**Background**

Shops, schools and hospitals clean their hard floors at night and can't find the staff. They need a self-driving floor scrubber-dryer that washes a floor, takes up loose grit and leaves the floor dry in one pass. It charges at a dock already installed on the sites. A cleaner fills, empties and cleans it, and sometimes drives it by hand. The maker is a small cleaning-machine builder with a sheet-metal shop.

**Goals**

- Scrub a strip at least 430 mm wide, at up to 1.2 m/s, for 2.5 h on a charge.
- Hold at least 50 L of clean water; the structure is rated for 57 kg of water.
- Leave no wet trail in turns.
- Let the cleaner change brushes and empty the grit without tools.
- Stop short of people and stairs from full speed on a wet floor. The emergency stop must work whatever the computer does.

**Constraints**

- Volume: 200 a year.
- Size: at most 1,350 mm long and 1,300 mm high. It passes doorways 950 mm clear and turns round in a 1.8 m aisle.
- Mass without water: at most 200 kg, for the service van's lift.
- Ramps: 8 % when travelling between areas, with full tanks.
- Handle: one person pushes with up to 200 N, also when the battery is flat.
- Dock: three level contacts, 13 mm apart, the middle one about 368 mm above the floor; plus lowest, pilot, minus; 30 A.
- Environment: indoors, 5 to 40 °C, wet, with detergent; tiled and slightly uneven floors.
- Cost: parts and assembly at most €8,000 a machine. All tooling together may cost €150,000.
- Labour: two fitters assemble it with hand tools.

**Design reasoning**

**What the brief asks in numbers**

I take 170 kg dry as the design mass, so 227 kg with water. On an 8 % ramp the slope takes 227 × 9.81 × 0.08 = 178 N. Rolling at 2 % takes 45 N, so the wheels must push 223 N. The other cases are 57 kg of water on either tank, 200 N on the handle, and the suction on the dirty-water tank.

**1. Turning in the aisle: two driven rear wheels and a castor**

- A single steered and driven nose wheel also turns tightly. It needs a steering axis with its own motor, though, and must find all 223 N at one contact patch.
- I use two hub motors on a 510 mm track, steered by speed difference, and one twin-wheel castor under the nose.
- The machine turns about its rear axle. The farthest bumper corner lies at most 811 mm away, so it needs a 1.62 m circle.
- Each 200 mm wheel needs 223 × 0.1 / 2 = 11 N m. The hub gives 18 N m rated and 45 N m peak, and 690°/s makes 1.2 m/s. Gears, bearings, encoder and brake come inside it.
- A latching lever behind each wheel releases its brake, so a dead machine can be pushed. Latched on an 8 % ramp, a full machine would run off with 178 − 45 = 133 N, so the release must instead be held from the handle, and close by itself when the pusher lets go. Still to be worked out are a hand lever on the console, the way of two pull cables down to the wheels, and the force and travel that the brakes ask of them.

**2. Grit as well as dirt: two rollers**

- Two 250 mm discs would cover the width, but they don't lift grit. It would have to pass the 28 mm suction hose.
- Two counter-rotating rollers, 100 × 480 mm and 120 mm apart, throw it into a hopper behind them. The roof arches 21 mm clear of the rear roller for this.
- With 11 kg on each roller and friction of 0.3, drag is 108 × 0.3 × 0.05 = 1.6 N m. A 250 W motor with a 48:20 belt drive gives 2.6 N m at 875 rpm.
- The 6 N m peak asks 6 / 0.024 = 250 N of the belt. Two spans at 140 N carry it, with little to spare. The motor slides 4 mm each way to set them.
- Each roller's idler plate sits on two dowels under one knob. Skirt and belt cover come off together by two knobs. The hopper is a drawer behind the left skirt.

**3. Following the floor: tools that float**

- Rigidly held tools would lose contact at each dip. Each lift actuator's anchor pin therefore floats in a 15 mm slot, and the tool lies on the floor by its own weight.
- Parallel links keep the deck level. The link reaches 110 mm and the crank 54.6 mm, so 25 mm of stroke lifts the deck 50 mm. A 26 kg deck and lift ask 255 × 110 / 54.6 = 514 N of a 750 N actuator.
- The squeegee's 10 kg, about 270 mm from its pivot, ask 98 × 270 / 97 = 273 N of an identical actuator. Both screws lock themselves.

**4. No wet trail in turns: a wide, swinging squeegee**

- A fixed squeegee as wide as the rollers would miss water on the outside of a turn. This one is 830 mm wide, 175 mm more than the rollers on each side. It swings 30° each way between springs and rolls 3° each way.
- Wheels near its ends keep the steel beam off walls; only the blade's rubber tips reach past them. Its knobs sit in slots open to the rear, so a knock pulls the beam off.

**5. Two tanks in a narrow body**

- One tank with a flexible bag would save 56 L, nearly 190 mm of height on a 0.6 × 0.5 m plan. The bag wears, and is hard to wash.
- I stack two rigid tanks. The clean tank straddles the battery, and the recovery tank lies on it with a 240 × 280 mm mouth for an arm.
- The vacuum motor can pull 0.1 bar. On the recovery tank's front wall that is 0.75 × 0.48 m × 10 kPa = 3.6 kN. This tank therefore gets an 8 mm wall against 5 mm elsewhere, crowns and beads, and ten screws that tie the wall to a steel tower.

**6. Energy within the mass limit**

- 25.6 V × 120 Ah is 3.07 kWh, or 48 A for 2.5 h. In lead-acid, at 35 Wh/kg, that weighs 88 kg and takes the machine to about 230 kg. The lithium iron phosphate pack weighs 28 kg.

**7. The frame and the handle**

- A 5 mm floor plate on two 6 mm rails carries wheels, lifts and tanks. The rails' tabs stand in slots of the plate, which set their distance.
- The 2.5 mm tower carries the electronics and holds the recovery tank, and with it the console. A 200 N push about 0.73 m above the tower floor makes 146 N m. Two side flanges, up to 165 mm deep and welded to that floor, take it: 146,000 / (2 × 2.5 × 165² / 6) = 6 N/mm², where S235 yields at 235.

**8. Stopping without the computer**

- The stop button, an open deck door or a lost computer heartbeat makes a safety relay drop the contactor.
- The lidar, cliff sensor, four drop sensors and bumper edge act on the wheel driver's safe-stop inputs.
- With 0.1 s of reaction and 1.7 m/s² of braking, the machine stops in 0.12 + 0.42 = 0.54 m. The lidar's field reaches 750 mm ahead of the bumper in the model, and must be set to 1,000 mm for the ramps below. The cliff beam meets the floor 590 mm ahead of the castor. The 50 mm left over is too little before stairs: the beam must reach farther ahead, by what braking tests show with only the dirty-water tank full, when the braked wheels carry the smallest share, and still read a wet floor.
- Down an 8 % ramp braking falls to 0.92 m/s² and the stop grows to 0.12 + 0.78 = 0.90 m. The computer must sense a downward ramp by its inertial unit, and hold the speed there to 0.8 m/s, which stops in 0.08 + 0.35 = 0.43 m. It senses the ramp only once the machine is on it, and it may fail. Once set to 1,000 mm, the lidar's field covers the 0.90 m even then; the cliff beam doesn't, so its farther reach must be tested down a ramp from 1.2 m/s too.

**Making 200 a year on €150,000 of tools**

An injection mould for the front shell alone would take most of the budget, so only small pieces get one.

- Tanks, lid, console: rotationally moulded HDPE. Edges are rounded, because powder gathers in tight ones.
- Shell, fascia, covers, pods: vacuum-formed ABS with draft, then routed and drilled.
- Sensor stack, hatches, bezels, clips, pod windows, dock insert: injection-moulded, with even walls.
- Chassis, tower, arms, squeegee yoke and carrier: S235, laser-cut, folded or sawn, welded and powder-coated. Bearing seats are reamed after welding.
- Deck and squeegee beam: stainless 304, as they stay wet.
- Console panel, lid hinge and bearing housings: aluminium, in turn folded, extruded and turned.
- Shafts, spindles and pins: turned stainless. Posts and small wheels: turned acetal.
- Skirts and squeegee blades: cut rubber. Bumper: moulded rubber. Beacon foot: printed PA12. Relay board: etched FR4. Centring springs: coiled stainless wire.
- Bought: hub motors, castor, actuators, brush and vacuum motors, rollers, battery, sensors, drivers, pump, valves, hoses.

**Cables and hoses**

Cables run under the floor plate and climb through two grommeted openings into the tower. Deck leads have slack for the lift. The front shell's loom and charging leads hang in loops, so it comes off before they are unplugged. Each tank drains from its lowest point through a hose clipped up at the rear.

**Assembly**

1. Weld and coat the chassis; fit side and bay covers.
2. Fit battery, clean tank, rear panel and recovery tank.
3. Fit the tower, then its electronics and vacuum motor.
4. From below, fit water units, castor, bumper and lift arms; from the sides, the drive wheels.
5. Build deck and squeegee on the bench and hang them.
6. Fit lid, console, pods and hoses.
7. Slide the base cover on from the front, then add the front shell and hatches.

For service, once the front shell is off, the base cover comes off forwards after four screws, with the tower in place.

**Check against the brief**

- Scrubbed strip: met, 480 mm where 430 mm is asked.
- Speed: met, 1.2 m/s.
- Run time: missed with wheels, brushes and vacuum at their ratings, where the draw is about 67 A, which gives 1.8 h. It holds at 48 A on average, which is to be tested. If the test shows more than 48 A, the battery must grow, up to 67 × 2.5 = 168 Ah and 11 kg more. At 40 % more than its 175 mm height it lifts both tanks by 70 mm, to 1,246 mm overall; cut out of the clean tank, its extra 7 L would leave only 49 L.
- Clean water: about 56 L, to be measured. The 57 kg load is to be tested.
- Dry turns, grit pick-up and slightly uneven floors: to be tested.
- Brushes and grit without tools: met.
- Stopping short of people: to be tested. Only the rear wheels brake, and at friction 0.3 they must carry 58 % of the weight, even while braking shifts load to the castor. If they carry less, the lidar's field must grow with the longer stop.
- Stopping short of stairs: missed. The cliff margin of about 50 mm is too little, and braking tests must first show how much farther the beam has to reach.
- Emergency stop independent of the computer: met.
- Length: met, 1,210 mm, and about 1,300 mm with the squeegee raised and fully swung, of 1,350 mm allowed. Height: met, 1,176 mm with the lid shut, under the 1,300 mm limit.
- Doorway: met, 830 mm through 950 mm. Aisle: met, a 1.62 m circle in 1.8 m.
- Dry mass: 170 kg estimated, to be weighed.
- Ramp: torque met; grip on a wet ramp to be tested.
- Handle at 200 N: to be tested. Pushing with a flat battery: missed up an 8 % ramp with full tanks, and unsafe on any ramp while the brake release latches; on the level, to be tested. On the level it takes about 45 N to roll and, if the tools are down, (216 + 98) × 0.3 = 94 N more. Up an 8 % ramp with full tanks it takes 223 N, over the 200 N, and 223 + 94 = 317 N with the tools down. The computer must therefore lift both tools when the battery's management warns that it will cut off; at 10 mm/s the actuators' 32 mm of stroke takes 3.2 s. May the tanks be drained before such a push? That leaves (170 + 11) × 9.81 × 0.1 = 178 N, even with the largest battery.
- Dock contacts: met, 13 mm apart at 368 mm, with plus lowest, then pilot and minus, on bars rated for 30 A.
- Wet use and temperature: to be tested.
- 200 a year with two fitters and hand tools: to be tested.
- Cost and tooling: not costed. Parts and assembly must be priced against €8,000, and all moulds against €150,000, before release. Formed covers, rotational moulds and bought drives serve them.

Weak spots still open: the recovery tank's walls move by an estimated 5 mm under full vacuum, so the lid seal needs a test; if it leaks, the tank's top needs deeper beads. The deck's 14 mm of downward travel is shared between bristle wear and dips, so worn brushes follow the floor less well. Either they are changed earlier, at a wear found by trial, or the deck's actuator needs a longer slot and stroke.

The model below doesn't yet have the held brake release, the farther cliff beam, the 1,000 mm lidar field, the computer's rules for ramps and low battery, or a larger battery. The first four must be settled before you release it. So must the battery, by its run-time test, because the clean tank is moulded to fit closely over it.

design.py (build123d, millimetres) builds the pieces and their assembly, and ends with product, the parts list, where each made piece names the folder of its shop programs. Its other words: bodies: what moves as one, the first standing still; joins: how the copies of a body hold; joints: a tree, each at 0 in the pose drawn; stops: copies that meet at the end of a range; loops: pins that close a linkage; couples: gears, screws, belts and cables; rolls: how it runs on the floor; springs: their two ends; cables: drawn only; order: each copy with the way it comes from, and how far; show: about six seconds of the product at work; along: threaded on before the wire is fixed; yearly: how many are made in a year; spec: the ratings, loads, sizes and flows of such a product; drives: what moves each axis; tools: tool points with their payload. Part 1 of 6:

FILE: design.py
import math
from collections import defaultdict
from contextlib import contextmanager
from functools import cache

from build123d import *

# x points to the rear, y to the robot's right, z up; the origin is on the floor under the rear axle.

SIDES = (-1, 1)
FLOOR_PLATE_Z, FLOOR_PLATE_T = 270, 5
PLATE_TOP = FLOOR_PLATE_Z + FLOOR_PLATE_T
TANK_WALL, SHELL_WALL, COVER_WALL, SKIN_WALL = 5, 4, 3.5, 3
RECOVERY_WALL = 8  # this tank bears the motor's sealed vacuum of 0.1 bar
COVER_PLAY = 0.1  # between a formed cover and the plate that it is screwed to
BOND, SEAL = 0.15, 0.4  # glue line, and sealant on the free side of a formed sheet

# Front shell and fascia
SHELL_BOTTOM, SHELL_REAR = 324, -508.5
SHELL_FRONT = [(-771, 290), (-757, 412), (-727, 499), (-703, 955), (-470, 1093), (-470, 270)]
SHELL_SIDE = [(-693, 290), (-690, 412), (-686, 499), (-672, 935), (-470, 1033), (-470, 270)]
SHELL_CORNERS = [20, 80, 250, 110, 20, 20]
WINDOW = [(142, 416), (184, 492), (199, 955), (199, 1080)]  # half width, height
WINDOW_CORNERS, FASCIA_LAP, TRIM_TILT, TRIM_SPAN = [28, 120, 0, 0], 6, 12, (690, 930)
STACK_WINDOW, STACK_RELIEFS = [(48, 795), (80, 864), (80, 1040)], [(61, 798), (99, 886)]
RIB_X, WING_Y, WING_TIP = -730, 60, (-704, 192)
LONG_LIGHT, LONG_LIGHT_Z = (240, 14), 650
SHORT_LIGHT, SHORT_LIGHT_Y, SHORT_LIGHT_Z = (84, 15), 142, 845
CLIFF_X, CLIFF_BACK = -712, [(-694, 18, 478), (-706, 34, 490), (-724, 32, 508)]  # the pocket's back leans by 45 degrees: the beam meets the floor 420 ahead of the bumper
DOCK_SIZE, DOCK_Z = (144, 70), 369
HATCH_SIZE, HATCH_AT, HATCH_PITCH = (108, 118), (-587, 612), (80, 92)
SPINE = [(-719, 940), (-701, 993), (-480, 1100)]
BEAK_FACE, BEAK_POCKET = [(-755, 56, 845), (-735, 48, 803)], (82, 22, 1.5)
TOP_CAMERA, COLOUR_CAMERA = (-684, 0, 965), (-704, 0, 908)
FIN_X, SELECTOR_X = -580, -646

# Base cover, side covers, bumper
BASE_TOP, BASE_BOTTOM, BASE_DRAFT = 301, 75, 0.045
BASE_PLAN = [(-761, 183), (-692, 286), (-440, 295)]
BASE_ARCH = [(-575, 60), (-532, 203), (-430, 208)]
BASE_REAR, BASE_NOTCH = -470, (-622, 205)
SCOOP_AT, SCOOP_SIZE, SCOOP_DEPTH = (-606, 256), (34, 20), 2
SIDE_PLAN = [(-490, 309), (-417, 273), (-362, 304), (-222, 302), (-188, 284), (-172, 296), (114, 294), (114, 200)]
SIDE_EDGE = [(-468, 208), (-200, 208), (-96, 142), (-62, 205), (140, 205)]
SIDE_INNER_Y, SIDE_TOP, SIDE_DRAFT = 226, FLOOR_PLATE_Z - COVER_PLAY, 0.045
BUMPER_PLAN, BUMPER_INNER = [(-787, 194), (-710, 318), (-562, 324)], [(-738, 172), (-676, 262), (-540, 262)]
BUMPER_Z, BUMPER_H = 50, 24
EDGE_LIP, EDGE_SIZE, EDGE_END = 5, (6, 18), -580  # the safety edge lies in a groove behind the bumper's lip
SONAR_Z, SONAR_PITCH, SONAR_SIZE, MARKER_SIZE = 238, 31, (62, 30), (52, 30)

# Tanks, lid, pods, console
TANK_FRONT, TANK_REAR, TANK_TOP, GROOVE = -504, 105, 1072, 36
SADDLE = [(-400, PLATE_TOP), (-278, 600), (118, 686)]  # where the tanks meet
TANK_HIP = [(164, 746), (TANK_REAR, 800)]
TANK_GAP, RIM_RADIUS = 2.5, 7
UPPER_RIM_RADIUS, UPPER_RIMS_INSIDE = 11, (3.5, 4)  # powder gathers in a tight edge: the recess's rim, the pocket's
CLEAN_REAR = 184
TUNNEL = [(CLEAN_REAR, 500), (-122, 470), (-195, PLATE_TOP)]
RECESS = [(-474, 512), (-410, 512), (-422, 835), (-394, 868), (-396, 1110), (-474, 1110)]
RECESS_Y, NOTCH_Y = 205, 236
RECESS_STEP, RECESS_STEP_Y = 5, (222, 231)  # in the upper part of its rear wall
BROW = [(344, [(-368, 226), (-366, 268), (-326, 282), (-296, 226)]), (362, [(-362, 226), (-360, 270), (-318, 288), (-290, 226)]), (400, [(-345, 226), (-343, 246), (-298, 284), (-274, 226)])]  # over the notch: height, plan
WELL_Y, WELL_X, WELL_Z = 125, (-473, -419), [(560, 622), (554, 664), (530, 708)]  # the drain hose bends out of a well in the recess's floor
# Crowns stiffen the two walls that lie on the clean tank, and drain forward: wall, x of the middle, height, then foot and top as (half width, from, to) down the slope
CROWNS = [(SADDLE[:2], -352, 28, (215, -110, 110), (150, -20, 20)), (SADDLE[1:], -50, 30, (195, -130, 150), (140, -70, -10))]
BEADS, BEAD_SIZE = [((-66, 0, TANK_TOP), (0, 0, 1)), ((TANK_REAR, 0, 960), (1, 0, 0))], (50, 22, 22)  # across the top and the rear wall: width, floor, depth
MOUTH_AT, MOUTH_SIZE, MOUTH_CORNER = -260, (240, 280), 90
NECK_TOP, NECK_LIP, SEAL_GAP = TANK_TOP + 12, 24, 10  # the neck stands in a channel of the lid
LID_SEAT = NECK_TOP + SEAL_GAP
NECK = [(NECK_LIP + 16, TANK_TOP - 24), (NECK_LIP + 16, TANK_TOP - 3), (NECK_LIP + 2, TANK_TOP + 2), (NECK_LIP - 4, NECK_TOP)]  # how far outside the mouth, height
LID_BOTTOM, LID_REAR, LID_NOSE, LID_SHOULDER = 1078, 56, (-495, 1035), -441
LID_CROWN = [(-445, 1116), (LID_REAR, 1137)]
GRIP_AT, GRIP_SIZE, GRIP_TILT = (-290, 62, 1145), (130, 14), 50
FLUTES_AT, FLUTES_TILT, FLUTE_SIZE, FLUTE_PITCH, FLUTES = (-408, 236, 1101.4), 24, (2, 22), 9, 4
UPPER_PLAQUE, LOWER_PLAQUE, PLAQUE_SIZE, DENT = (-359, 989), (-300, 318), (29, 27), 0.8
HINGE_X, HINGE_Z = 80, 1142
POD_ROOT, POD_PLATE, POD_FACE = 180, 252, 274
POD_WINDOW_AT, POD_WINDOW_SIZE, POD_TILT, POD_TURN = (24, 918), (150, 56), 48, 18
POD_SCREW, POD_DIMPLE, POD_MITRE = (-64, 1029), 9, [(-112, 1064), (-62, 1146)]
CONSOLE = [(TANK_REAR, 905), (205, 936), (288, 946), (314, 978), (208, 1128), (172, 1142), (TANK_REAR, 1134)]
CONSOLE_Y = 178
BAY_ROOT, BAY_FACE, BAY_PAD, BAY_DRAFT, BAY_BOTTOM = 238, 272, 287, 0.03, PLATE_TOP + COVER_PLAY


def shell_y(x, z):
    return 283 + 0.045 * (x + 690) - 0.04 * (z - SHELL_BOTTOM)


def crease_y(x, z):
    return 194 + 0.03 * (z - SHELL_BOTTOM)


def upper_y(x, z):
    return 291 - 0.04 * (z - SHELL_BOTTOM) - 0.05 * (x + 500)


def lower_y(x, z):
    return 304 - 0.04 * (z - PLATE_TOP) - 0.03 * (x + 300)


def between(a, b, value, known=0):
    """The other coordinate on the line from a to b."""
    return a[1 - known] + (b[1 - known] - a[1 - known]) * (value - a[known]) / (b[known] - a[known])


def at_y(profile, y):
    """A side profile (x, z), laid on a flat or leaning flank."""
    return [(x, y(x, z) if callable(y) else y, z) for x, z in profile]


def at_z(plan, z):
    return [(x, y, z(x) if callable(z) else z) for x, y in plan]


def across(half):
    """A ring from its right half."""
    return [*half, *((x, -y, z) for x, y, z in reversed(half))]


def flipped(ring):
    return [(x, -y, z) for x, y, z in ring]


def both_sides(half):
    return [*half, *((x, -y) for x, y in reversed(half))]


def grown(plan, by):
    """A counter-clockwise polygon with every side moved outward."""
    out = []
    for a, b, c in zip([plan[-1], *plan], plan, [*plan[1:], plan[0]]):
        m, n = (Vector(q[1] - p[1], p[0] - q[0]).normalized() for p, q in ((a, b), (b, c)))
        v = Vector(*b) + (m + n) * (by / (1 + m.dot(n)))
        out.append((v.X, v.Y))
    return out


def area_normal(ring):
    return sum((a.cross(b) for a, b in zip(ring, [*ring[1:], ring[0]])), Vector()).normalized()


def corner_row(ring, radii):
    """Three control points for each rounded corner of a ring, and the corners' weights."""
    n = len(ring)
    ways = [ring[(i + 1) % n] - ring[i] for i in range(n)]
    turns = [math.radians(ways[i - 1].get_angle(ways[i])) for i in range(n)]
    cuts = [max(r * math.tan(t / 2), 1) for r, t in zip(radii, turns)]
    room = [min(1, 0.96 * ways[i].length / (cuts[i] + cuts[(i + 1) % n])) for i in range(n)]
    cuts = [c * min(room[i - 1], room[i]) for i, c in enumerate(cuts)]
    row = [p for i in range(n) for p in (ring[i] - ways[i - 1].normalized() * cuts[i], ring[i], ring[i] + ways[i].normalized() * cuts[i])]
    return row, [w for t in turns for w in (1, math.cos(t / 2), 1)]


def edge_rows(before, row, after, weights, radius):
    """The three control rows that round the edge along a ring; before or after is None at an end face."""
    normal, rows = area_normal(row), ([], [], [])
    for i in range(0, len(row), 3):
        sides = []
        for c, way in ((i, row[i + 1] - row[i]), (i + 2, row[i + 2] - row[i + 1])):
            way = way.normalized()
            legs = [other[c] - row[c] if other else normal.cross(way) for other in (before, after)]
            square = [leg - way * leg.dot(way) for leg in legs]
            turn = math.pi - math.radians(square[0].get_angle(square[1]))
            cut = max(radius * math.tan(turn / 2), 1)
            sides.append((legs, [cut / s.length for s in square], math.cos(turn / 2)))
        (legs_a, part_a, cos_a), (legs_b, part_b, cos_b) = sides
        for k, other in enumerate((before, after)):
            if other:
                middle = (other[i + 1] - row[i + 1]) * ((part_a[k] + part_b[k]) / 2)
            else:
                g = legs_a[k].dot(legs_b[k])
                if g > 0.85:
                    part_a[k] = part_b[k] = max(part_a[k], part_b[k])
                middle = (legs_a[k] * (part_a[k] - g * part_b[k]) + legs_b[k] * (part_b[k] - g * part_a[k])) / (1 - g * g)
            rows[2 * k].extend(zip((row[i] + legs_a[k] * part_a[k], row[i + 1] + middle, row[i + 2] + legs_b[k] * part_b[k]), weights[i:i + 3]))
        rows[1].extend(zip(row[i:i + 3], (cos_a, weights[i + 1] * (cos_a + cos_b) / 2, cos_b)))
    return rows


def sunk(net, wall, outward, ends):
    """The control net moved inward by one wall; ends gives the normals of the first and the last row's faces."""
    def moved(r, c):
        row, p, end = net[r], net[r][c][0], ends.get(r)
        ruling = (net[r - 1 if r else 1][c][0] - p).normalized()
        if end and abs(ruling.dot(end)) < 0.1:
            return p - end * wall
        normals = [((row[(c + u) % len(row)][0] - p) * u).cross((net[r + v][c][0] - p) * v).normalized() * outward for u in (-1, 1) for v in (-1, 1) if 0 <= r + v < len(net)]
        mean = sum(normals, Vector()) / len(normals)
        move = mean * (-wall / mean.dot(mean))
        miss = sum((n * (-wall - n.dot(move)) for n in normals), Vector())
        a, b, d = (sum((n * n.dot(e) for n in normals), e * 0.03) for e in (Vector(1, 0, 0), Vector(0, 1, 0), Vector(0, 0, 1)))
        move += Vector(miss.dot(b.cross(d)), miss.dot(d.cross(a)), miss.dot(a.cross(b))) / a.dot(b.cross(d))
        return p + move - (ruling * ((wall + move.dot(end)) / ruling.dot(end)) if end else Vector())

    return [[(moved(r, c), weight) for c, (_, weight) in enumerate(row)] for r, row in enumerate(net)]


def hull(rings, corners, edges, wall=0.0):
    """A solid lofted through polygons, with a radius at each corner and along each ring (0 leaves an end square). With wall: the room inside it."""
    rings = [[Vector(*p) for p in ring] for ring in rings]
    corners = corners if isinstance(corners, list) else [corners] * len(rings[0])
    radii = corners if isinstance(corners[0], list) else [corners] * len(rings)
    rows, weights = zip(*map(corner_row, rings, radii))
    net, bands = [], []
    for k, radius in enumerate(edges):
        bands += [(len(net) - 1, len(net))] if net else []
        bands += [(len(net), len(net) + 1, len(net) + 2)] if radius else []
        net += edge_rows(rows[k - 1] if k else None, rows[k], rows[k + 1] if k + 1 < len(rows) else None, weights[k], radius) if radius else [list(zip(rows[k], weights[k]))]
    outward = math.copysign(1, area_normal(rings[0]).dot(sum(rings[-1], Vector()) - sum(rings[0], Vector())))
    if wall:
        net = sunk(net, wall, outward, {0: area_normal(rings[0]) * -outward, len(net) - 1: area_normal(rings[-1]) * outward})
    count = len(net[0])
    strips = [s for i in range(0, count, 3) for s in ((i, i + 1, i + 2), (i + 2, (i + 3) % count))]
    faces = [Face(Wire([Edge.make_bezier(*(row[c][0] for c in s), weights=[row[c][1] for c in s]) if len(s) == 3 else Edge.make_line(row[s[0]][0], row[s[1]][0]) for s in strips])) for row in (net[0], net[-1])]
    faces += [Face.make_bezier_surface([[net[r][c][0] for c in s] for r in band], [[net[r][c][1] for c in s] for r in band]) for band in bands for s in strips]
    return Solid(Shell(faces))


def outline(points, radii=0):
    """A polygon with rounded corners, as a face for a sketch."""
    points = [Vector(*p) for p in points]
    radii = radii if isinstance(radii, list) else [radii] * len(points)
    stops, edges = [], []
    for a, b, c, r in zip([points[-1], *points], points, [*points[1:], points[0]], radii):
        u, v = (a - b).normalized(), (c - b).normalized()
        half = math.radians(u.get_angle(v)) / 2
        stops.append((b + u * (r / math.tan(half)), b + (u + v).normalized() * (r / math.sin(half) - r), b + v * (r / math.tan(half))))
    for here, there, r in zip(stops, [*stops[1:], stops[0]], radii):
        edges += [Edge.make_three_point_arc(*here)] if r else []
        edges.append(Edge.make_line(here[2], there[0]))
    face = Face(Wire(edges))
    return face if face.normal_at().Z > 0 else -face


def prism(plane, face, start, end):
    """A sketch face pushed along its plane's normal from start to end."""
    return Solid.extrude(plane.offset(start) * face, plane.z_dir * (end - start))


def brick(xs, ys, zs):
    return Solid.make_box(abs(xs[1] - xs[0]), abs(ys[1] - ys[0]), abs(zs[1] - zs[0]), Plane((min(xs), min(ys), min(zs))))


def seat(point, normal, x_dir=None):
    """A place whose z points out of a face."""
    return Plane(point, x_dir=x_dir, z_dir=normal).location


def bore(seats, d, depth, above=1):
    """Holes into the part under construction, one at each seat."""
    add([Solid.make_cylinder(d / 2, depth + above, Plane(s).offset(-depth)) for s in seats], mode=Mode.SUBTRACT, clean=False)


def countersink(seats, d):
    """90 degree countersinks, d across at each seat."""
    add([Solid.make_cone(0, d / 2 + 1, d / 2 + 1, Plane(s).offset(-d / 2)) for s in seats], mode=Mode.SUBTRACT, clean=False)


def slot_face(size):
    return outline([(u * size[0] / 2, v * size[1] / 2) for u, v in ((-1, -1), (1, -1), (1, 1), (-1, 1))], size[1] / 2 - 0.5)


def rounded_face(size, radius):
    return outline([(u * size[0] / 2, v * size[1] / 2) for u, v in ((-1, -1), (1, -1), (1, 1), (-1, 1))], radius)


def dent(place, size, radius, depth):
    """A shallow hollow with 45 degree sides; size is that of its floor."""
    return Solid.make_loft([(Plane(place).offset(up - depth) * rounded_face((size[0] + 2 * up, size[1] + 2 * up), radius + up)).outer_wire() for up in (0, depth + 1)])


def slope_seat(a, b, x, y=0):
    """On the face from a to b of a side profile that is followed clockwise; the seat's x lies across the robot."""
    return seat((x, y, between(a, b, x)), (a[1] - b[1], 0, b[0] - a[0]), (0, -1, 0))


def flank_seat(flank, at, side):
    """On a leaning flank at (x, z); the seat's x is level."""
    n = Vector(flank(0, 0) - flank(1, 0), side, flank(0, 0) - flank(0, 1)).normalized()
    return seat((at[0], side * flank(*at), at[1]), n, Vector(0, 0, 1).cross(n))


def mirrored(shape):
    return shape.mirror(Plane.XZ)


# ---------------------------------------------------------------- outer forms

TRIM_PLANE = Plane((0, 0, 0), x_dir=(0, -1, 0), z_dir=(-math.cos(math.radians(TRIM_TILT)), 0, math.sin(math.radians(TRIM_TILT))))
BEAK = slope_seat(BEAK_FACE[1][::2], BEAK_FACE[0][::2], (BEAK_FACE[0][0] + BEAK_FACE[1][0]) / 2) * Pos(0, 0, -BEAK_POCKET[2])


def front_x(z):
    a, b = next((a, b) for a, b in zip(SHELL_FRONT, SHELL_FRONT[1:]) if z <= b[1])
    return between(a, b, z, 1)


def front_outline(half, radii, lap=0):
    """An outline on the shell's front, as the trimming cutter sees it."""
    points = [(y, TRIM_PLANE.to_local_coords(Vector(front_x(z), 0, z)).Y) for y, z in half]
    return outline(grown([*points, *((-y, s) for y, s in reversed(points))], lap), [r and r + lap for r in radii + radii[::-1]])


@cache
def shell_form(wall):
    side, crease = at_y(SHELL_SIDE, shell_y), at_y(SHELL_FRONT, crease_y)
    return hull([flipped(side), flipped(crease), crease, side], SHELL_CORNERS, [10, 12, 12, 10], wall)


@cache
def fascia_form(wall):
    """The front profile behind the shell's wall, with the T-shaped rib and the cliff sensor's pocket."""
    depth = SHELL_WALL + BOND + wall
    radii = [0, SHELL_CORNERS[1] - depth, SHELL_CORNERS[2] + depth, SHELL_CORNERS[3] - depth, 0, 0]
    rib = [across([(-680, 62, 470), (-680, 98, 860)]), across([(RIB_X, 32, 500), (RIB_X, 48, 830)])]
    wing = [[(-670, y, 750), (x, y, 812), (x, y, 872), (-670, y, 912)] for x, y in ((between((RIB_X + 2, WING_Y), WING_TIP, 215, 1), 215), (RIB_X + 2, WING_Y))]
    pocket = [across([(-765, 30, 418), (-765, 72, 480), (-765, 62, 536)]), across(CLIFF_BACK)]
    with BuildPart() as form:
        add(prism(Plane.XZ, outline(grown(SHELL_FRONT[::-1], -depth)[::-1], radii), -230, 230))
        add(hull([wing[0], wing[1], flipped(wing[1]), flipped(wing[0])], [6, 14, 14, 6], [0, 120, 120, 0], wall))
        add(hull(rib, 14, [0, 7], wall))
        add(hull(pocket, 9, [0, 3], -wall), mode=Mode.SUBTRACT)
    return form.part


@cache
def stack_form(wall):
    """Spine, colour camera frame and beak, with their pockets."""
    top = at_y([*SPINE, (-480, 900), (-660, 900)], 64)
    root = at_y([(-692, 928), (-668, 966), (-480, 1056), (-480, 900), (-660, 900)], 106)
    frame = [across([(-660, 104, 878), (-660, 100, 936)]), across([(-718, 95, 886), (-709, 92, 927)])]
    beak = [across([(-680, 116, 912), (-680, 66, 784)]), across([(-731, 92, 876), (-727, 58, 796)]), across(BEAK_FACE)]
    x, _, z = TOP_CAMERA
    top_pocket = [across([(-730, 68, z - 21), (-730, 62, z + 20)]), across([(x, 47, z - 14), (x, 47, z + 14)])]
    x, _, z = COLOUR_CAMERA
    low_pocket = [across([(-725, 88, z - 18), (-725, 86, z + 15)]), across([(x, 76, z - 11), (x, 76, z + 11)])]
    width, height, depth = BEAK_POCKET
    with BuildPart() as form:
        add(hull([flipped(root), flipped(top), top, root], [5, 70, 5, 5, 5], [0, 6, 6, 0], wall))
        add(hull(frame, 8, [0, 4], wall))
        add(hull(beak, 9, [0, 5, 4], wall))
        add([hull(top_pocket, 6, [0, 1], -wall), hull(low_pocket, 5, [0, 1], -wall)], mode=Mode.SUBTRACT)
        add(dent(BEAK * Pos(0, 0, depth - wall), (width + wall, height + wall), 3 + wall / 2, depth), mode=Mode.SUBTRACT)
    return form.part


@cache
def base_form(wall):
    plan = both_sides(BASE_PLAN)[::-1]
    with BuildPart() as form:
        add(hull([at_z(grown(plan, BASE_DRAFT * (BASE_TOP - 40)), 40), at_z(plan, BASE_TOP)], 14, [0, 7], wall))
        add([dent(Pos(x, y, BASE_TOP - wall), [size + wall for size in SCOOP_SIZE], 8 + wall / 2, SCOOP_DEPTH) for x, y in both_sides([SCOOP_AT])], mode=Mode.SUBTRACT)
    return form.part


@cache
def side_form(wall):
    plan = [*SIDE_PLAN, (SIDE_PLAN[0][0], SIDE_PLAN[-1][1])][::-1]
    return hull([at_z(grown(plan, SIDE_DRAFT * (SIDE_TOP - 120)), 120), at_z(plan, SIDE_TOP)], [8, 8, 20, 8, 8, 12, 14, 12, 8], [0, 4], wall)


def sink_in(form, hollow, radius):
    """A hollow in each flank of a rotational moulding, with a rounded rim."""
    add([hollow, mirrored(hollow)], mode=Mode.SUBTRACT)
    fillet(form.edges(Select.NEW), radius)


def plaques(flank, at, wall):
    """A sunk field in each flank."""
    return [dent(flank_seat(flank, at, side) * Pos(0, 0, -wall), [size + 0.75 * wall for size in PLAQUE_SIZE], 2 + wall / 4, DENT) for side in SIDES]


def ring_on(place, half, start, end, z):
    """A rectangle that stands z above a seat."""
    return [tuple(Plane(place).from_local_coords((u, v, z))) for u, v in ((-half, start), (half, start), (half, end), (-half, end))]


def crowns(wall):
    forms, deep = [], 2 + 2 * max(wall, 0)
    for (a, b), x, height, foot, top in CROWNS:
        place = slope_seat(a, b, x) * Rot(180, 0, 0)
        root = [f + (f - t) * deep / height for f, t in zip(foot, top)]
        forms.append(hull([ring_on(place, *root, -deep), ring_on(place, *top, height)], 14, [0, 12], wall))
    return forms


def round_mouth(steps, edges, wall):
    """A solid about the tank's mouth; each step is (how far it lies outside the mouth, z)."""
    w, h = (size / 2 for size in MOUTH_SIZE)
    return hull([ring_on(Pos(MOUTH_AT, 0), w + by, -h - by, h + by, z) for by, z in steps], [[MOUTH_CORNER + by] * 4 for by, _ in steps], edges, wall)


def bead_across(at, way, wall):
    width, floor, depth = BEAD_SIZE
    place, half = seat(at, way, (0, 1, 0)), [(floor / 2, -depth), (width / 2, -3), (width / 2 + 24, 5), (width / 2 + 24, depth)]
    ends = [[tuple(Plane(place).from_local_coords((y, v, z))) for v, z in symmetric(half)] for y in (-POD_PLATE, POD_PLATE)]
    return hull(ends, [8, 14, 2, 2, 2, 2, 14, 8], [0, 0], -wall)


def hose_well(wall):
    (front, rear), levels = WELL_X, (WELL_Y, RECESS_Y - 15, RECESS_Y + 7)
    return hull([at_y([(front, low), (rear, low), (rear, high), (front, high)], y) for (low, high), y in zip(WELL_Z, levels)], 20, [6, 20, 0], -wall)


@cache
def upper_form(wall):
    """The recovery tank, with a hose recess and a pod pocket in each flank, a neck, two crowns and two beads."""
    waist = at_y([(TANK_FRONT, PLATE_TOP), *SADDLE, *TANK_HIP, (TANK_REAR, TANK_TOP), (-440, TANK_TOP), (TANK_FRONT, 1022)], lambda x, z: upper_y(x, z) - GROOVE)
    flank = at_y([(TANK_FRONT + 1, PLATE_TOP + 1), (-462, PLATE_TOP + 1), (-318, 668), (98, 748), (118, 766), (82, 800), (82, TANK_TOP - 4), (-439, TANK_TOP - 4), (TANK_FRONT + 1, 1019)], upper_y)
    wider = [(x + RECESS_STEP * (k in (3, 4)), z) for k, (x, z) in enumerate(RECESS)]
    recess = hull([at_y(RECESS, RECESS_Y), at_y(RECESS, RECESS_STEP_Y[0]), at_y(wider, RECESS_STEP_Y[1]), at_y(grown(wider, 1), 310)], [30, 30, 30, 30, 12, 12], [8, 16, 3, 0], -wall)
    pocket = [(-112, 1120), (-112, 980), (58, 795), (220, 795), (220, 1120)]
    pocket = hull([at_y(pocket, POD_ROOT), at_y(grown(pocket, 1), 310)], [12, 30, 14, 12, 12], [3 if wall else 4, 0], -wall)
    with BuildPart() as form:
        add(hull([flipped(flank), flipped(waist), waist, flank], [[20, r, 130, 20, 20, 20, 20, 30, 20] for r in (28, 36, 36, 28)], [16, 14, 14, 16], wall))
        add([bead_across(*bead, wall) for bead in BEADS], mode=Mode.SUBTRACT)
        for hollow, inside in zip((recess, pocket), UPPER_RIMS_INSIDE):
            sink_in(form, hollow, inside if wall else UPPER_RIM_RADIUS)
        add(plaques(upper_y, UPPER_PLAQUE, wall), mode=Mode.SUBTRACT)
        add([hose_well(wall), mirrored(hose_well(wall))], mode=Mode.SUBTRACT)
        add([*crowns(wall), round_mouth(NECK, [0, 10, 4, 10], wall)])
    return form.part


@cache
def lower_form(wall):
    """The clean tank: a saddle over the battery bay, with a notch in each front corner and a dish under each of the recovery tank's crowns."""
    saddle = [(SADDLE[0][0] + TANK_GAP, PLATE_TOP), (SADDLE[1][0] + TANK_GAP, SADDLE[1][1] - TANK_GAP), (SADDLE[2][0], SADDLE[2][1] - TANK_GAP)]
    waist = [*at_y(saddle, lambda x, z: upper_y(x, z) - GROOVE), (CLEAN_REAR, 236, 626), (CLEAN_REAR, 246, TUNNEL[0][1]), *at_y(TUNNEL[1:], BAY_FACE - 4)]
    flank = at_y([(-350, PLATE_TOP + 1), (-246, 570), (112, 636), (134, 620), (134, 520), (-132, 492), (-214, PLATE_TOP + 1)], lower_y)
    notch = [(-470, 240), (-348, 240), (-338, 345), (-470, 345)]
    notch = hull([at_y(notch, NOTCH_Y), at_y(grown(notch, 3), 320)], 12, [6, 0], -wall)
    brow = hull([at_z(plan, z) for z, plan in BROW], 12, [9, 8, 0], wall)
    with BuildPart() as form:
        add(hull([flipped(flank), flipped(waist), waist, flank], [[12, r, 20, 20, 12, 70, 12] for r in (100, 128, 128, 100)], [10, 8, 8, 10], wall))
        sink_in(form, notch, RIM_RADIUS - wall)
        add([brow, mirrored(brow)])
        add([*plaques(lower_y, LOWER_PLAQUE, wall), *crowns(-TANK_GAP - wall)], mode=Mode.SUBTRACT)
    return form.part


def crown(x):
    return between(*LID_CROWN, x)


@cache
def lid_form(wall):
    def section(x, y, bottom, skirt, top_x, top_y, top):
        return across([(x, y, bottom), (x, y - 1, skirt), (top_x, top_y, top)])

    rings = [section(LID_NOSE[0], 263, LID_NOSE[1], 1050, LID_NOSE[0], 210, 1083), section(LID_SHOULDER, 259, LID_BOTTOM, 1092, LID_CROWN[0][0], 203, LID_CROWN[0][1]),
             section(LID_REAR, 235, LID_BOTTOM, 1096, LID_REAR, 166, crown(LID_REAR))]
    corner = [(-128, 300), (-73, POD_ROOT - 4), (100, POD_ROOT - 4), (100, 300)]
    corner = hull([at_z(corner, 1000), at_z(corner, 1200)], 10, [0, 0], -wall)
    foot = [(-412, 54), (-98, 58), (-98, 132), (-412, 136)]
    ridge = at_z([(-390, 66), (-130, 70), (-130, 120), (-390, 124)], lambda x: between((-390, 1169), (-130, 1159), x))
    hump = hull([at_z(grown(foot, 14), lambda x: crown(x) - 16), at_z(grown(foot, 12), lambda x: crown(x) - 3), at_z(foot, lambda x: crown(x) + 1), ridge], [[r] * 4 for r in (36, 34, 22, 18)], [0, 6, 7, 8], wall)
    x, y, z = FLUTES_AT
    flutes = [Pos(x + FLUTE_PITCH * (k - (FLUTES - 1) / 2), side * y, z) * Rot(-side * FLUTES_TILT, 0, 0) for k in range(FLUTES) for side in SIDES]
    with BuildPart() as form:
        add(hull(rings, [9, 12, 16, 16, 12, 9], [7, 16, 7], wall))
        sink_in(form, corner, RIM_RADIUS - wall)
        add([hump, mirrored(hump)])
        add(round_mouth([(NECK_LIP + 18, LID_BOTTOM - 2), (NECK_LIP + 8, LID_BOTTOM + 1), (NECK_LIP + 5, LID_SEAT)], [0, 7, 4], -wall), mode=Mode.SUBTRACT)
        add(round_mouth([(-2, LID_SEAT + 12), (-2, LID_SEAT + 2), (-15, LID_SEAT - 2), (-20, LID_BOTTOM + 1)], [0, 6, 4, 7], wall))  # it stiffens the channel's roof, and keeps splashes off the seal
        add([dent(place * Pos(0, 0, -wall), [size + wall / 2 for size in FLUTE_SIZE], 0.8, DENT) for place in flutes], mode=Mode.SUBTRACT)
    return form.part


def pod_seat(side=1):
    tilt = math.radians(POD_TILT)
    return seat((POD_WINDOW_AT[0], side * POD_FACE, POD_WINDOW_AT[1]), (0, side, 0), (math.cos(tilt), 0, -math.sin(tilt))) * Rot(-side * POD_TURN, 0, 0)


@cache
def pod_form(wall):
    """The right shoulder pod: a cap with the camera's bump and the screw's dimple."""
    root = at_y([(-109, 1141), (-109, 982), (59, 800), (156, 862), (146, 945), (146, 1140)], POD_ROOT - 8)
    rim = at_y([(-107, 1090), (-106, 983), (59, 803), (138, 864), (92, 945), (84, 1092)], POD_PLATE - 10)
    plate = at_y([(-104, 1081), (-103, 984), (59, 807), (130, 864), (80, 943), (68, 1082)], POD_PLATE)
    face = [tuple(Plane(pod_seat()).from_local_coords(p)) for p in ((-88, -35), (88, -35), (88, 35), (-88, 35))]
    bump = [at_y([(-18, 1040), (128, 866), (58, 812), (-94, 984)], POD_PLATE - 12), face]
    x, z = POD_SCREW
    lean = wall * math.tan(math.radians(25))
    with BuildPart() as form:
        add(hull([root, rim, plate], [8, 26, 14, 14, 30, 10], [0, 8, 5], wall))
        add(hull(bump, 12, [0, 5], wall))
        add(Solid.make_cone(7.5 + lean, 7.5 + lean + 20 / math.tan(math.radians(50)), 20, Plane((x, POD_PLATE - POD_DIMPLE - wall, z), z_dir=(0, 1, 0))), mode=Mode.SUBTRACT)
    return form.part


@cache
def console_form(wall):
    """The rear console, with a hand pocket in each side."""
    grip = [(196, 978), (274, 984), (222, 1064), (150, 1046)]
    grip = hull([at_y(grown(grip, -14), CONSOLE_Y - 42), at_y(grown(grip, -7), CONSOLE_Y - 6), at_y(grown(grip, 9), CONSOLE_Y + 10)], [[r] * 4 for r in (9, 14, 26)], [5, 8, 0], -wall)
    with BuildPart() as form:
        add(hull([at_y(CONSOLE, -CONSOLE_Y), at_y(CONSOLE, CONSOLE_Y)], [12, 30, 20, 20, 30, 30, 12], [10, 10], wall))
        add([grip, mirrored(grip)], mode=Mode.SUBTRACT)
    return form.part


@cache
def bay_form(wall):
    """The right battery bay cover: the innermost arch of the flank, a piece of its own."""
    low, high = (BAY_BOTTOM + BAY_DRAFT * (y - BAY_ROOT) for y in (BAY_ROOT - 8, BAY_FACE))
    root = [(TUNNEL[2][0] + 3, low), (CLEAN_REAR + 2, low), (CLEAN_REAR + 2, TUNNEL[0][1] - 2), (TUNNEL[1][0] + 2, TUNNEL[1][1] - 2)]
    face = [(root[0][0] + 2.5, high), (146, high), (146, 493), (root[3][0] + 1.5, root[3][1] - 1.5)]
    pad = [at_y([(-176, 280), (132, 280), (130, 446), (-124, 422)], BAY_FACE - 8), at_y([(-156, 284), (112, 284), (104, 426), (-116, 404)], BAY_PAD)]
    with BuildPart() as form:
        add(hull([at_y(root, BAY_ROOT - 8), at_y(face, BAY_FACE)], [8, 12, 12, 67], [0, 4], wall))
        add(hull(pad, [8, 8, 28, 50], [0, 6], wall))
    return form.part


# ---------------------------------------------------------------- sizes of the inside

# Chassis
PLATE_PLAN = [(-745, 170), (-682, 268), (-520, 272), (-470, 262), (100, 262), (126, 234), (178, 234)]
RAIL_Y, RAIL_T = 212, 6
RAIL = [(-725, 78), (-600, 78), (-580, 98), (-530, 98), (-455, 236), (-335, 236), (-283, 245), (-231, 236), (-135, 236), (-60, 72), (45, 72), (100, 125), (100, FLOOR_PLATE_Z), (-725, FLOOR_PLATE_Z)]  # it arches over the lifted brush motor
RAIL_WAYS, RAIL_WAY_D, WAY_D = [(-98, 240), (-655, 236)], 30, 42
RAIL_TABS, RAIL_TAB = (-600, -300, 40), (40, 4)  # they stand in slots of the floor plate, which set the rails' distance
WHEEL_R, AXLE_D, AXLE_FLATS = 100, 20, 16
CASTOR_X, CASTOR_Z, CASTOR_TRAIL, CASTOR_R, CASTOR_HOLES = -645, 128, 30, 50, (56, 84)
BRIDGE_WIDTH, BRIDGE_HEIGHT, BRIDGE_T = 120, 45, 5
BUMPER_PLATE, BUMPER_PLATE_T = [(-762, 183), (-694, 286), (-578, 291), (-578, 195), (-700, 195), (-730, 150)], 4
BUMPER_SCREWS, BUMPER_SEAT = [(-753, 70), (-712, 232), (-612, 279)], 10
BACK_HEIGHT, BACK_END = 20, -600  # the steel strip that backs the rubber
FRONT_DROP, REAR_DROP, DROP_HOLE = (-655, 236), (162, 208), 12.5  # sensors that watch the floor beside the castor, and behind the drive wheels past their brake pedals
DROP_SLOT = (50, 22)  # the rear panel's foot slides on round the rear ones
NOSE_BAR, NOSE_BAR_X, NOSE_BAR_HALF = (20, 2, 3), -735, 210  # side, wall, corner
CLEAT, CLEAT_HALF = (15, 3), 180  # leg, wall
POST_D, POST_H, POST_BORE = 56, 22.5, 9
POSTS, REAR_POSTS = [(-670, s * 244) for s in SIDES], [(-548, s * 246) for s in SIDES]
ACCESS_D = 20  # the base cover's rear screws, their washers and the driver pass through the tower floor
LIDAR_X, LIDAR_D, LIDAR_PITCH = -708, 68, 48
RAM_SLOT = (-577, (98, 50))
TOWER_WAYS, EXHAUST_WAY, BAY_WAYS, VALVE_AT = [(-556, s * 155) for s in SIDES], (-596, 115), [(-150, s * 120) for s in SIDES], (-364, 305)
SIDE_SCREWS_X, BAY_SCREWS_X, SIDE_SCREW_Y, BAY_SCREW_Y = (-445, -300), (-160, 88), 243, 250

# Tower
SHEET_T = 2.5
TOWER_X = TANK_FRONT - SHEET_T
TOWER_FLOOR_Z = BASE_TOP + POST_H
TOWER_FLANGE_Z, TOWER_FOOT = (TOWER_FLOOR_Z + SHEET_T, 975), (-530, 150)
# The side flanges stand on the tower floor and are welded to it as far as the front posts, which take the push on the handle
TOWER_FLANGE_REACH, TOWER_FLANGE_KNEE = (165, 140, 30), 380  # at the foot, the knee and the top; the knee's height
TOWER_ROOF, ROOF_TAPE = [(264, 983), (263, 1014), (217, 1070), (80, 1070), (64, 1086)], (12, 3)  # the sheet shuts the shell's open back, on foam tape that is squeezed by a third
TANK_TIES = [(172, 362), (-172, 362), (178, 520), (0, 535), (-178, 520), (130, 690), (0, 690), (-130, 690), (-178, 790), (-170, 985)]  # they hold the tank's front wall against the vacuum
TOWER_FLOOR = [(-757, 188), (-684, 278.5), (TOWER_X, 286.5)]
VACUUM_AT, VACUUM_PCD = (115, 905), 164
COOLING_WAY, COOLING_D, COOLING_WAY_D = (-662, 120), 50, 56  # the vacuum motor's cooling air leaves here
FAN_AT, FAN_SIZE, FAN_PITCH, FAN_WAY_D = (-668, -112), (120, 38), 105, 110
VENT_AT, VENT_SLOT, VENT_PITCH, VENT_SLOTS = (-724, 112), (44, 7), 12, 10
BOARD_AT, BOARD_SIZE, BOARD_HOLES, BOARD_LIFT, BOARD_T = (112, 610), (160, 110), (148, 98), 7.5, 1.6
TERMINALS = {"Supply": (60, -45), "Deck ram": (30, -45), "Squeegee ram": (-10, -45), "Pump": (-38, -45), "Solenoid valve": (-58, -45), "Control": (-10, 45)}
FLANGE_T = 4
TOWER_UNITS = {"Wheel driver": ((-135, 450), (150, 100, 36)), "Brush driver": ((135, 450), (150, 100, 36)), "Fuse block": ((-68, 605), (110, 50, 36)), "Contactor": ((-205, 605), (60, 56, 62)),
               "Main fuse": ((-140, 730), (150, 50, 36)), "Safety relay": ((22, 760), (108, 60, 40)), "Converter": ((165, 760), (110, 60, 30)), "Computer": ((-120, 890), (180, 130, 56))}
HUB_SIZE, FASCIA_HUB_AT = (96, 50, 22), (-128, 660)
WATER_UNITS = {"Water filter": ((100, -168), (80, 44, 60)), "Pump": ((10, -100), (140, 66, 70)), "Solenoid valve": ((-20, 90), (56, 36, 54))}
BATTERY_X, BATTERY_SIZE, BATTERY_LEDGE, BATTERY_SCREW_Y = 12, (215, 470, 175), (22, 11), 195
TERMINALS_Y, TERMINAL_Z, TERMINAL_H = (-135, -105), 110, 10  # the battery's plus and minus
REAR_PANEL_TOP, REAR_WAY, VALVE_WAY_D, LEAD_WAY_D = 565, (8, 470), 16, 10
ISOLATOR_AT, ISOLATOR_D, ISOLATOR_PITCH, REAR_SONAR_AT = (-180, 458), 50, 54, (200, 305)
CLINCH_NUTS = {4: (5.4, 7.9, 2), 6: (8.7, 11, 4)}  # shank, body, height
WASHER_T, SMALL_WASHER_T = 1.6, 1  # ISO 7089: M6 and M8, M5
WELD_NUTS = {6: (10, 5), 8: (14, 6.5)}  # DIN 928: flats, height
SUNK_HEAD = 2.24  # ISO 10642: the head's diameter over the thread's
SHOULDER_HOLES = {8: 8.2, 12: 12.2}  # for the threads of ISO 7379 shoulder screws

# Lifts
SHAFT_D, TUBE_D, TUBE_WALL, BUSH_FLANGE = 16, 25, 3, 1.5
BUSH_SEAT = (20, 22)  # reamed H7 after welding: diameter, depth
SHAFT_THREAD = (8, 6.8, 16, 22)  # M8: size, core, thread's depth, hole's depth
SHIM_T = 2  # a peelable pack at each end of a shaft takes up the weldment's tolerance
SHAFT_HALF = RAIL_Y - SHIM_T
TUBE_HALF = SHAFT_HALF - BUSH_FLANGE - 0.5
UPPER_PIVOT, LOWER_PIVOT, LINK = (-495, 215), (-550, 120), (110, -25)
LINK_LENGTH = math.hypot(*LINK)
LINK_T, LUG_T, LUG_Y, CLEVIS_T, CLEVIS_Y, CRANK, CRANK_TIP = 6, 5, 192, 4, 12.5, 56, 11
LINK_Y = LUG_Y + BUSH_FLANGE + 0.75
RAM_SHUT, RAM_STROKE, PIN_D, PIN_EYE = 170, 32, 8, 8.3
# At work each ram runs on by RAM_SPARE, so that its anchor pin floats in a slot and the tool lies on the floor by its own weight.
# The slot's end is the deck's depth stop: it sinks by 14 at most, which is 3 of bending and half of the bristles' length in wear.
RAM_SPARE, FLOAT = 7, 15
LIFT = RAM_STROKE - RAM_SPARE
CRANK_PIN = (UPPER_PIVOT[0] - CRANK * LINK[0] / LINK_LENGTH, UPPER_PIVOT[1] - CRANK * LINK[1] / LINK_LENGTH)
DECK_ANCHOR = (CRANK_PIN[0], CRANK_PIN[1] + RAM_SHUT + RAM_SPARE)
LUG_REACH = TOWER_X - DECK_ANCHOR[0]
DECK_PINS = [(x + LINK[0], z + LINK[1]) for x, z in (UPPER_PIVOT, LOWER_PIVOT)]
ARM_PIVOT, ARM_PIN = (60, 130), (70, FLOOR_PLATE_Z - LUG_REACH)
ARM_ANCHOR = (ARM_PIN[0] - RAM_SHUT - LIFT, ARM_PIN[1])

# Brush deck; its side pieces are drawn for the left side and turned half round for the right
DECK_X, DECK_Y, DECK_T = -283, 248, 5
ROLLER_U, ROLLER_R, ROLLER_LENGTH, MOTOR_Z = 60, 50, 480, 151
# Each motor slides in slots along its belt, so far each way: in to put the belt on, and levered out from the roof to 140 N a span, which carries the peak torque
BELT_TAKE_UP, BELT_ANGLE = 4, math.degrees(math.atan2(MOTOR_Z - ROLLER_R, ROLLER_U))
DECK_BOTTOM = 18
DECK_SIDE, DECK_TAIL = [(140, DECK_BOTTOM), (140, 100), (92, 152), (36, 190)], [(174, DECK_BOTTOM), (174, 116)]
COWL = [(-440, 46), (-421, 46), (-421, 98), (-376, 145), (-335, 145)]
ROOF = [(-385, 106), (-272, 106), (-240, 126), (-111, 112)]  # it arches 21 clear of the rear roller, which throws the debris into the hopper
GUIDE_FRONT, GUIDE_LIP, HOPPER_TOP, HOPPER_Y, HOPPER_PULL = -169, 30, 56, (-255, 246), 56
SPRAY_AT, SPRAY_SIZE, SPRAY_WALL, SPRAY_CORNER, SPRAY_PITCH, SPRAY_JET, SPRAY_INLET_Y = (-408, 84), 15, 2, 3, 60, 1.5, 60
HOUSING_PCD, MOTOR_PITCH, SPINDLE_D, SPINDLE_HEX = 50, 40, 12, 30
HOUSING_PILOT, HOUSING_LENGTH = (34, 4), 32
BEARING_D, BEARING_SPLIT, BEARING_W, BEARING_GAP, SEAL_W = 28, 17.1, 8, 12, 7  # bearings 6001 and a shaft seal 16 x 28 x 7
FIXED_SEAT, FREE_SEAT, END_FLOAT, BEARING_GRIP = 27.99, 28.02, 0.3, 0.01  # M7 inboard, G7 outboard, k5 on the spindle
FIXED_Z = BEARING_W + BEARING_GAP - HOUSING_PILOT[1]
SPINDLE_ENDS, SPINDLE_NECK, SPINDLE_FLAT = (-27, 53), 37, (21, 1)  # the flat's length and depth
PULLEY_D, BELT_Z, BELT_RIBS, RIB_PITCH, BELT_T = (48, 20), 12.3, 6, 2.34, 2.5  # multi-rib belt 6PJ
IDLER_DOWELS, IDLER_KNOB, DOWEL = [(9, 98), (101, 100)], (55, 112), (6, 12)
COVER_Y, COVER_SCREWS = (257.5, 286), [(-96, 86), (96, 86)]
DOOR_SWITCH_AT, DOOR_SWITCH_SIZE, DOOR_SWITCH_PITCH, DOOR_MAGNET, DOOR_WAY_Z = (-78, 96), (18, 16, 16), 30, (14, 10), 131  # the switch senses a magnet in the belt cover, 4 away
SKIRT_KNOB, LEDGE_HALF = (140, 288), 12
SKIRT_Y, SKIRT_LENGTH, SKIRT_T, SKIRT_TOP, SKIRT_SCREWS, SKIRT_SCREW_Z = 316, 440, 4, 70, (5, 100), 47
STRIP_Z, STRIP_T, SKIRT_CORNER = (34, 62), 2, 3

# Squeegee
SWING_X, SWING, STOP_R = 205, 30, 36
SPRING_Y, SPRING_D, SPRING_WIRE, SPRING_COILS, SPRING_FREE, SPRING_DROP = 62, 14, 1.5, 33, 74, 68  # the centring springs; their cranks point down by SPRING_DROP degrees
BEAM_Z, BEAM_T, BEAM_HALF, BLADE_HALF = 61, 4, 385, 415
BEAM_TOP = BEAM_Z + BEAM_T
REAR_ARC, FRONT_ARC = (378, 800), (328, 1250)  # apex x and radius of the face that carries the blade
BLADE_T, STRAP_T, WALL_BOTTOM, STRAP_SCREW_Z = 3, 1.5, 22, 41
STRAP_SCREWS_Y = (-350, -250, -120, 0, 120, 250, 350)
CHANNEL_HALF = 375
YOKE_T, BOSS_LENGTH, KNOBS = 5, 46, [(347, s * 90) for s in SIDES]
STUB_X, STUB_LENGTH, STUB_WALL, HOSE_BORE, HOSE_D = 353, 83, 1.5, 28, 34
GUARD_AT, GUARD_D, SUPPORT_AT, SUPPORT_D, WHEEL_HUB = (290.5, 342), 100, (398, 194), 50, 19.2
GUARD_DISH, GUARD_GROOVE = (76, 2), (2, 1.5)
BLADE_TIP, LEVEL_AT, LEVEL_SIZE = 18, (336, -204), (14, 36, 5)  # the rear blade's upper corners are cut off by so much
SUPPORT_Z = SUPPORT_D / 2 + 3  # the blades bend over by 3 before the support wheels carry
SUPPORT_SLOT = (-2, 8)  # the wheels are set up as the blades wear
JACKS, JACK_GAP, JACK_LENGTH = [(x, s * 78) for x in (327, 369) for s in SIDES], 4, 16  # four screws set the blades' pitch
CARRIER_Z = BEAM_TOP + JACK_GAP
ROLL, ROLL_X, ROLL_Z, ROLL_STOP_Y = 3, 250, CARRIER_Z + YOKE_T + TUBE_D / 2, 60  # the beam rocks on a pin along the robot and follows the floor

# Tank fittings
DRAIN_AT, DRAIN_Y, CLIP_Z, CLIP_REACH = (-447, 590), 242, 929, 32
INLET_AT, SPIGOT_SHANK, BOSS_SHANK, BOSS_FLANGE = (-30, 862), 30, 18, 3
SUMPS = {"Recovery": ((-452, 45), 830), "Clean": ((-270, -45), 700)}  # each tank's lowest point, and the top of the hose that empties it at the rear
SUMP_HOSE_Z, SUMP_CLIPS_X, SUMP_CLIP_Z, SUMP_SLOT = 238, (-180, 120), 591, (88, 48)
SPIGOT_FLANGE, CUFF, ELBOW_R, HOSE_BEND = (40, 3), 30, 22, 3 * HOSE_BORE  # a hose's grip on its spigot, and the radii of a rigid elbow and of a hose
CLIP_HOSE = FLOOR_PLATE_Z - SUMP_HOSE_Z  # from a pipe clip's foot to its axis
CONDUIT_X, CONDUIT_BORE, CONDUIT_ELBOW, GLAND_D = CLEAN_REAR + CLIP_HOSE, 23, 24, 32  # the console's leads run down the rear in a conduit
TANK_INSERT, TANK_INSERT_HEAD = 16, 20
SUCTION_PATH = [(250, -30, 862), (220, -110, 740), (400, -150, 600), (395, -130, 400), (378, -100, 290)]  # control points
PANEL_SCREWS, SCREEN_SIZE, SCREEN_DEPTH, SCREEN_PITCH, SWITCH_Y, THUMB_AT = (290, 112), (186, 116), 26, (176, 100), 113, (166, 56)
BEACON_AT, BEACON_STUD = (25, 218, 1140), 14
POD_STANDOFF = POD_PLATE - POD_DIMPLE - SKIN_WALL - POD_ROOT


def xy(seats):
    return [(s.position.X, s.position.Y) for s in seats]


def shifted(seats, z):
    return [s * Pos(0, 0, z) for s in seats]


def grid(place, size, z=0):
    return [place * Pos(u * size[0] / 2, v * size[1] / 2, z) for u in SIDES for v in SIDES]


def pair(place, pitch, z=0):
    return [place * Pos(u * pitch / 2, 0, z) for u in SIDES]

def ring_of(place, pcd, count, z=0):
    return [place * Rot(0, 0, 90 + 360 * k / count) * Pos(pcd / 2, 0, z) for k in range(count)]


def upward(x, y, z):
    return seat((x, y, z), (0, 0, 1), (1, 0, 0))


def downward(x, y, z):
    return seat((x, y, z), (0, 0, -1), (1, 0, 0))


def sideways(x, y, z, side=None):
    return seat((x, y, z), (0, side or math.copysign(1, y), 0), (1, 0, 0))


def forward(x, y, z):
    return seat((x, y, z), (-1, 0, 0), (0, -1, 0))


def rearward(x, y, z):
    return seat((x, y, z), (1, 0, 0), (0, 1, 0))


def skirt_seat(a, b, top, draft, x, y, z, side):
    """On the drafted wall from a to b of a cover's plan, at the given x or y."""
    x, y = (between(a, b, y, 1), y) if x is None else (x, between(a, b, x))
    n = Vector(a[1] - b[1], b[0] - a[0]).normalized()
    return seat((x + n.X * draft * (top - z), side * (y + n.Y * draft * (top - z)), z), (n.X, side * n.Y, draft), (n.Y, -side * n.X, 0))


def base_seat(k, x, y, z, side):
    plan = [(BASE_PLAN[0][0], 0), *BASE_PLAN]
    return skirt_seat(plan[k], plan[k + 1], BASE_TOP, BASE_DRAFT, x, y, z, side)


def side_seat(k, x, side):
    return skirt_seat(SIDE_PLAN[k], SIDE_PLAN[k + 1], SIDE_TOP, SIDE_DRAFT, x, None, SONAR_Z, side)


def shell_normal():
    return Plane(hatch_seat(1)).z_dir


def hatch_seat(side):
    return flank_seat(shell_y, HATCH_AT, side)


def wing_seat(side):
    a = (RIB_X + 2, WING_Y)
    along = Vector(WING_TIP[0] - a[0], side * (WING_TIP[1] - a[1]), 0)
    return seat((between(a, WING_TIP, SHORT_LIGHT_Y, 1), side * SHORT_LIGHT_Y, SHORT_LIGHT_Z), (-abs(along.Y), side * along.X, 0), along)


def unit_holes(place, size, z=0):
    """The screws in the two flanges of a bought box."""
    return grid(place, (size[0] + 12, size[1] - 20), z) if size[1] > 60 else grid(place, (size[0] + 12, size[1] - 14), z)[::3]


def arc_seat(arc, y, outside, depth):
    """On a blade's screw line; outside is 1 for the rear blade and -1 for the front one."""
    apex, radius = arc
    n = Vector(math.sqrt(radius ** 2 - y ** 2), y, 0) / radius
    return seat(Vector(apex - radius, 0, STRAP_SCREW_Z) + n * (radius + outside * depth), n * outside, (0, 0, 1))


BASE_SONARS = [s for side in SIDES for s in (base_seat(0, None, 95, SONAR_Z + 6, side), base_seat(1, None, 253, SONAR_Z + 3, side), base_seat(2, -576, None, SONAR_Z - 3, side))]
BASE_MARKERS = [base_seat(1, None, 234, 170, side) for side in SIDES]
SIDE_SONARS = {side: [side_seat(2, -268, side), side_seat(5, 2, side)] for side in SIDES}
SIDE_MARKER = {side: side_seat(5, 68, side) for side in SIDES}
REAR_SONARS = [rearward(CLEAN_REAR + SHEET_T, side * REAR_SONAR_AT[0], REAR_SONAR_AT[1]) for side in SIDES]
FRONT_DROPS = [upward(FRONT_DROP[0], side * FRONT_DROP[1], BUMPER_Z + BUMPER_H + BUMPER_PLATE_T) for side in SIDES]
REAR_DROPS = [upward(REAR_DROP[0], side * REAR_DROP[1], PLATE_TOP) for side in SIDES]
SIDE_SCREWS = {side: [downward(x, side * SIDE_SCREW_Y, SIDE_TOP - COVER_WALL) for x in SIDE_SCREWS_X] for side in SIDES}
BAY_SCREWS = {side: [downward(x, side * BAY_SCREW_Y, SIDE_TOP - COVER_WALL) for x in BAY_SCREWS_X] for side in SIDES}
BAY_INSERTS = {side: [downward(x, y, PLATE_TOP) for x, y in xy(BAY_SCREWS[side])] for side in SIDES}
BUMPER_SEATS = [downward(x, y, BUMPER_Z + BUMPER_H - BUMPER_SEAT) for x, y in both_sides(BUMPER_SCREWS)]
CASTOR_SEAT = downward(CASTOR_X, 0, CASTOR_Z)
FOOT_SCREWS = [upward(-520, y, PLATE_TOP + SHEET_T) for y in (-130, -70, 70, 130)]
LIDAR_SCREWS = [downward(LIDAR_X, side * LIDAR_PITCH / 2, FLOOR_PLATE_Z) for side in SIDES]
BATTERY_SCREWS = [upward(BATTERY_X + (BATTERY_SIZE[0] + BATTERY_LEDGE[0]) / 2, side * BATTERY_SCREW_Y, PLATE_TOP + BATTERY_LEDGE[1]) for side in SIDES]
HARNESS_CLIPS = [downward(-440, y, FLOOR_PLATE_Z) * Rot(0, 0, 180 * (y < 0)) for _, y in TOWER_WAYS]
HARNESS_SCREWS = [s * Pos(0, 26, 2) for s in HARNESS_CLIPS]
PIPE_CLIPS = [downward(x, y, FLOOR_PLATE_Z) for (_, y), _ in SUMPS.values() for x in SUMP_CLIPS_X]
ISOLATOR, FAN = rearward(CLEAN_REAR + SHEET_T, *ISOLATOR_AT), upward(*FAN_AT, TOWER_FLOOR_Z + SHEET_T)
PLUS, MINUS = (rearward(BATTERY_X + BATTERY_SIZE[0] / 2 + TERMINAL_H, y, PLATE_TOP + TERMINAL_Z) for y in TERMINALS_Y)
VALVE_WAYS, REAR_GROMMET = [upward(VALVE_AT[0], side * (NOTCH_Y + 12), PLATE_TOP) for side in SIDES], rearward(CLEAN_REAR + SHEET_T, *REAR_WAY)
REAR_FOOT_SCREWS = [downward(164, side * 150, FLOOR_PLATE_Z) for side in SIDES]
LOWER_FEET = [downward(-290, side * 150, PLATE_TOP) for side in SIDES]
LOWER_BACK = [rearward(CLEAN_REAR, side * 150, 542) for side in SIDES]
UPPER_FRONT = [forward(TANK_FRONT, y, z) for y, z in TANK_TIES]
UPPER_BACK = [rearward(TANK_REAR, side * 60, z) for side in SIDES for z in (1018, 1046)]
HINGE_FEET = [upward(x, y, TANK_TOP) for x in (-15, 45) for y in (-120, 0, 120)]
POD_POSTS = {side: sideways(POD_SCREW[0], side * POD_ROOT, POD_SCREW[1]) for side in SIDES}
CLIP_SEATS = {side: sideways(DRAIN_AT[0] + CLIP_REACH, side * RECESS_Y, CLIP_Z) for side in SIDES}
BAR_SEATS = [slope_seat(*LID_CROWN, x, side * 80) for x in (-8, 36) for side in SIDES]
DRAINS = {side: sideways(DRAIN_AT[0], side * WELL_Y, DRAIN_AT[1]) for side in SIDES}
INLET, INTAKE = rearward(TANK_REAR, *INLET_AT), forward(TANK_FRONT, *VACUUM_AT)
VACUUM_SCREWS = ring_of(INTAKE, VACUUM_PCD, 3)
SUMP_SEATS = {tank: downward(*at, PLATE_TOP) for tank, (at, _) in SUMPS.items()}
SUMP_CLIPS = {tank: seat((CLEAN_REAR, y + math.copysign(CLIP_REACH, y), SUMP_CLIP_Z), (1, 0, 0), (0, y, 0)) for tank, ((_, y), _) in SUMPS.items()}
VALVE, LOW_SWITCH = (sideways(VALVE_AT[0], side * NOTCH_Y, VALVE_AT[1]) for side in SIDES)
HIGH_SWITCH = slope_seat(*TANK_HIP[::-1], 130, 110)  # it trips at 69 L, some 80 below the level at which the float shuts off the suction
FILLER = slope_seat((SADDLE[2][0], SADDLE[2][1] - TANK_GAP), (CLEAN_REAR, 626), 152, 140)
PANEL = slope_seat(CONSOLE[4], CONSOLE[3], (CONSOLE[3][0] + CONSOLE[4][0]) / 2) * Rot(0, 0, 180)
THUMBS = [PANEL * Pos(side * THUMB_AT[0], THUMB_AT[1], 0) for side in SIDES]
CONSOLE_WAY, SWITCH_WAY = (slope_seat(CONSOLE[1], CONSOLE[0], 150, y) for y in (REAR_WAY[0], 110))
CONDUIT_KNEE = (CONSOLE_WAY * Pos(0, 0, (CONDUIT_X - CONSOLE_WAY.position.X) / Plane(CONSOLE_WAY).z_dir.X)).position
CONDUIT_CLIP = seat((CLEAN_REAR, REAR_WAY[0], SUMP_CLIP_Z), (1, 0, 0), (0, 0, 1))
POD_WAYS = [sideways(122, side * CONSOLE_Y, 1000) for side in SIDES]
DOCK = slope_seat(*SHELL_FRONT[:2], front_x(DOCK_Z))
FIN, SELECTOR = (slope_seat(*SPINE[1:], x) for x in (FIN_X, SELECTOR_X))
FIN_SCREWS = [FIN * Pos(0, v, -SHEET_T) * Rot(180, 0, 0) for v in (-22, 22)]
FRONT_CAMERAS, CAMERA_PITCH, CAMERA_NOSE = [forward(*TOP_CAMERA), BEAK], 74, (60, 15)
POD_CAMERA_PITCH, POD_CAMERA_NOSE = 120, (86, 22)
LONG_LIGHT_SEAT = forward(RIB_X, 0, LONG_LIGHT_Z) * Rot(0, 0, 90)
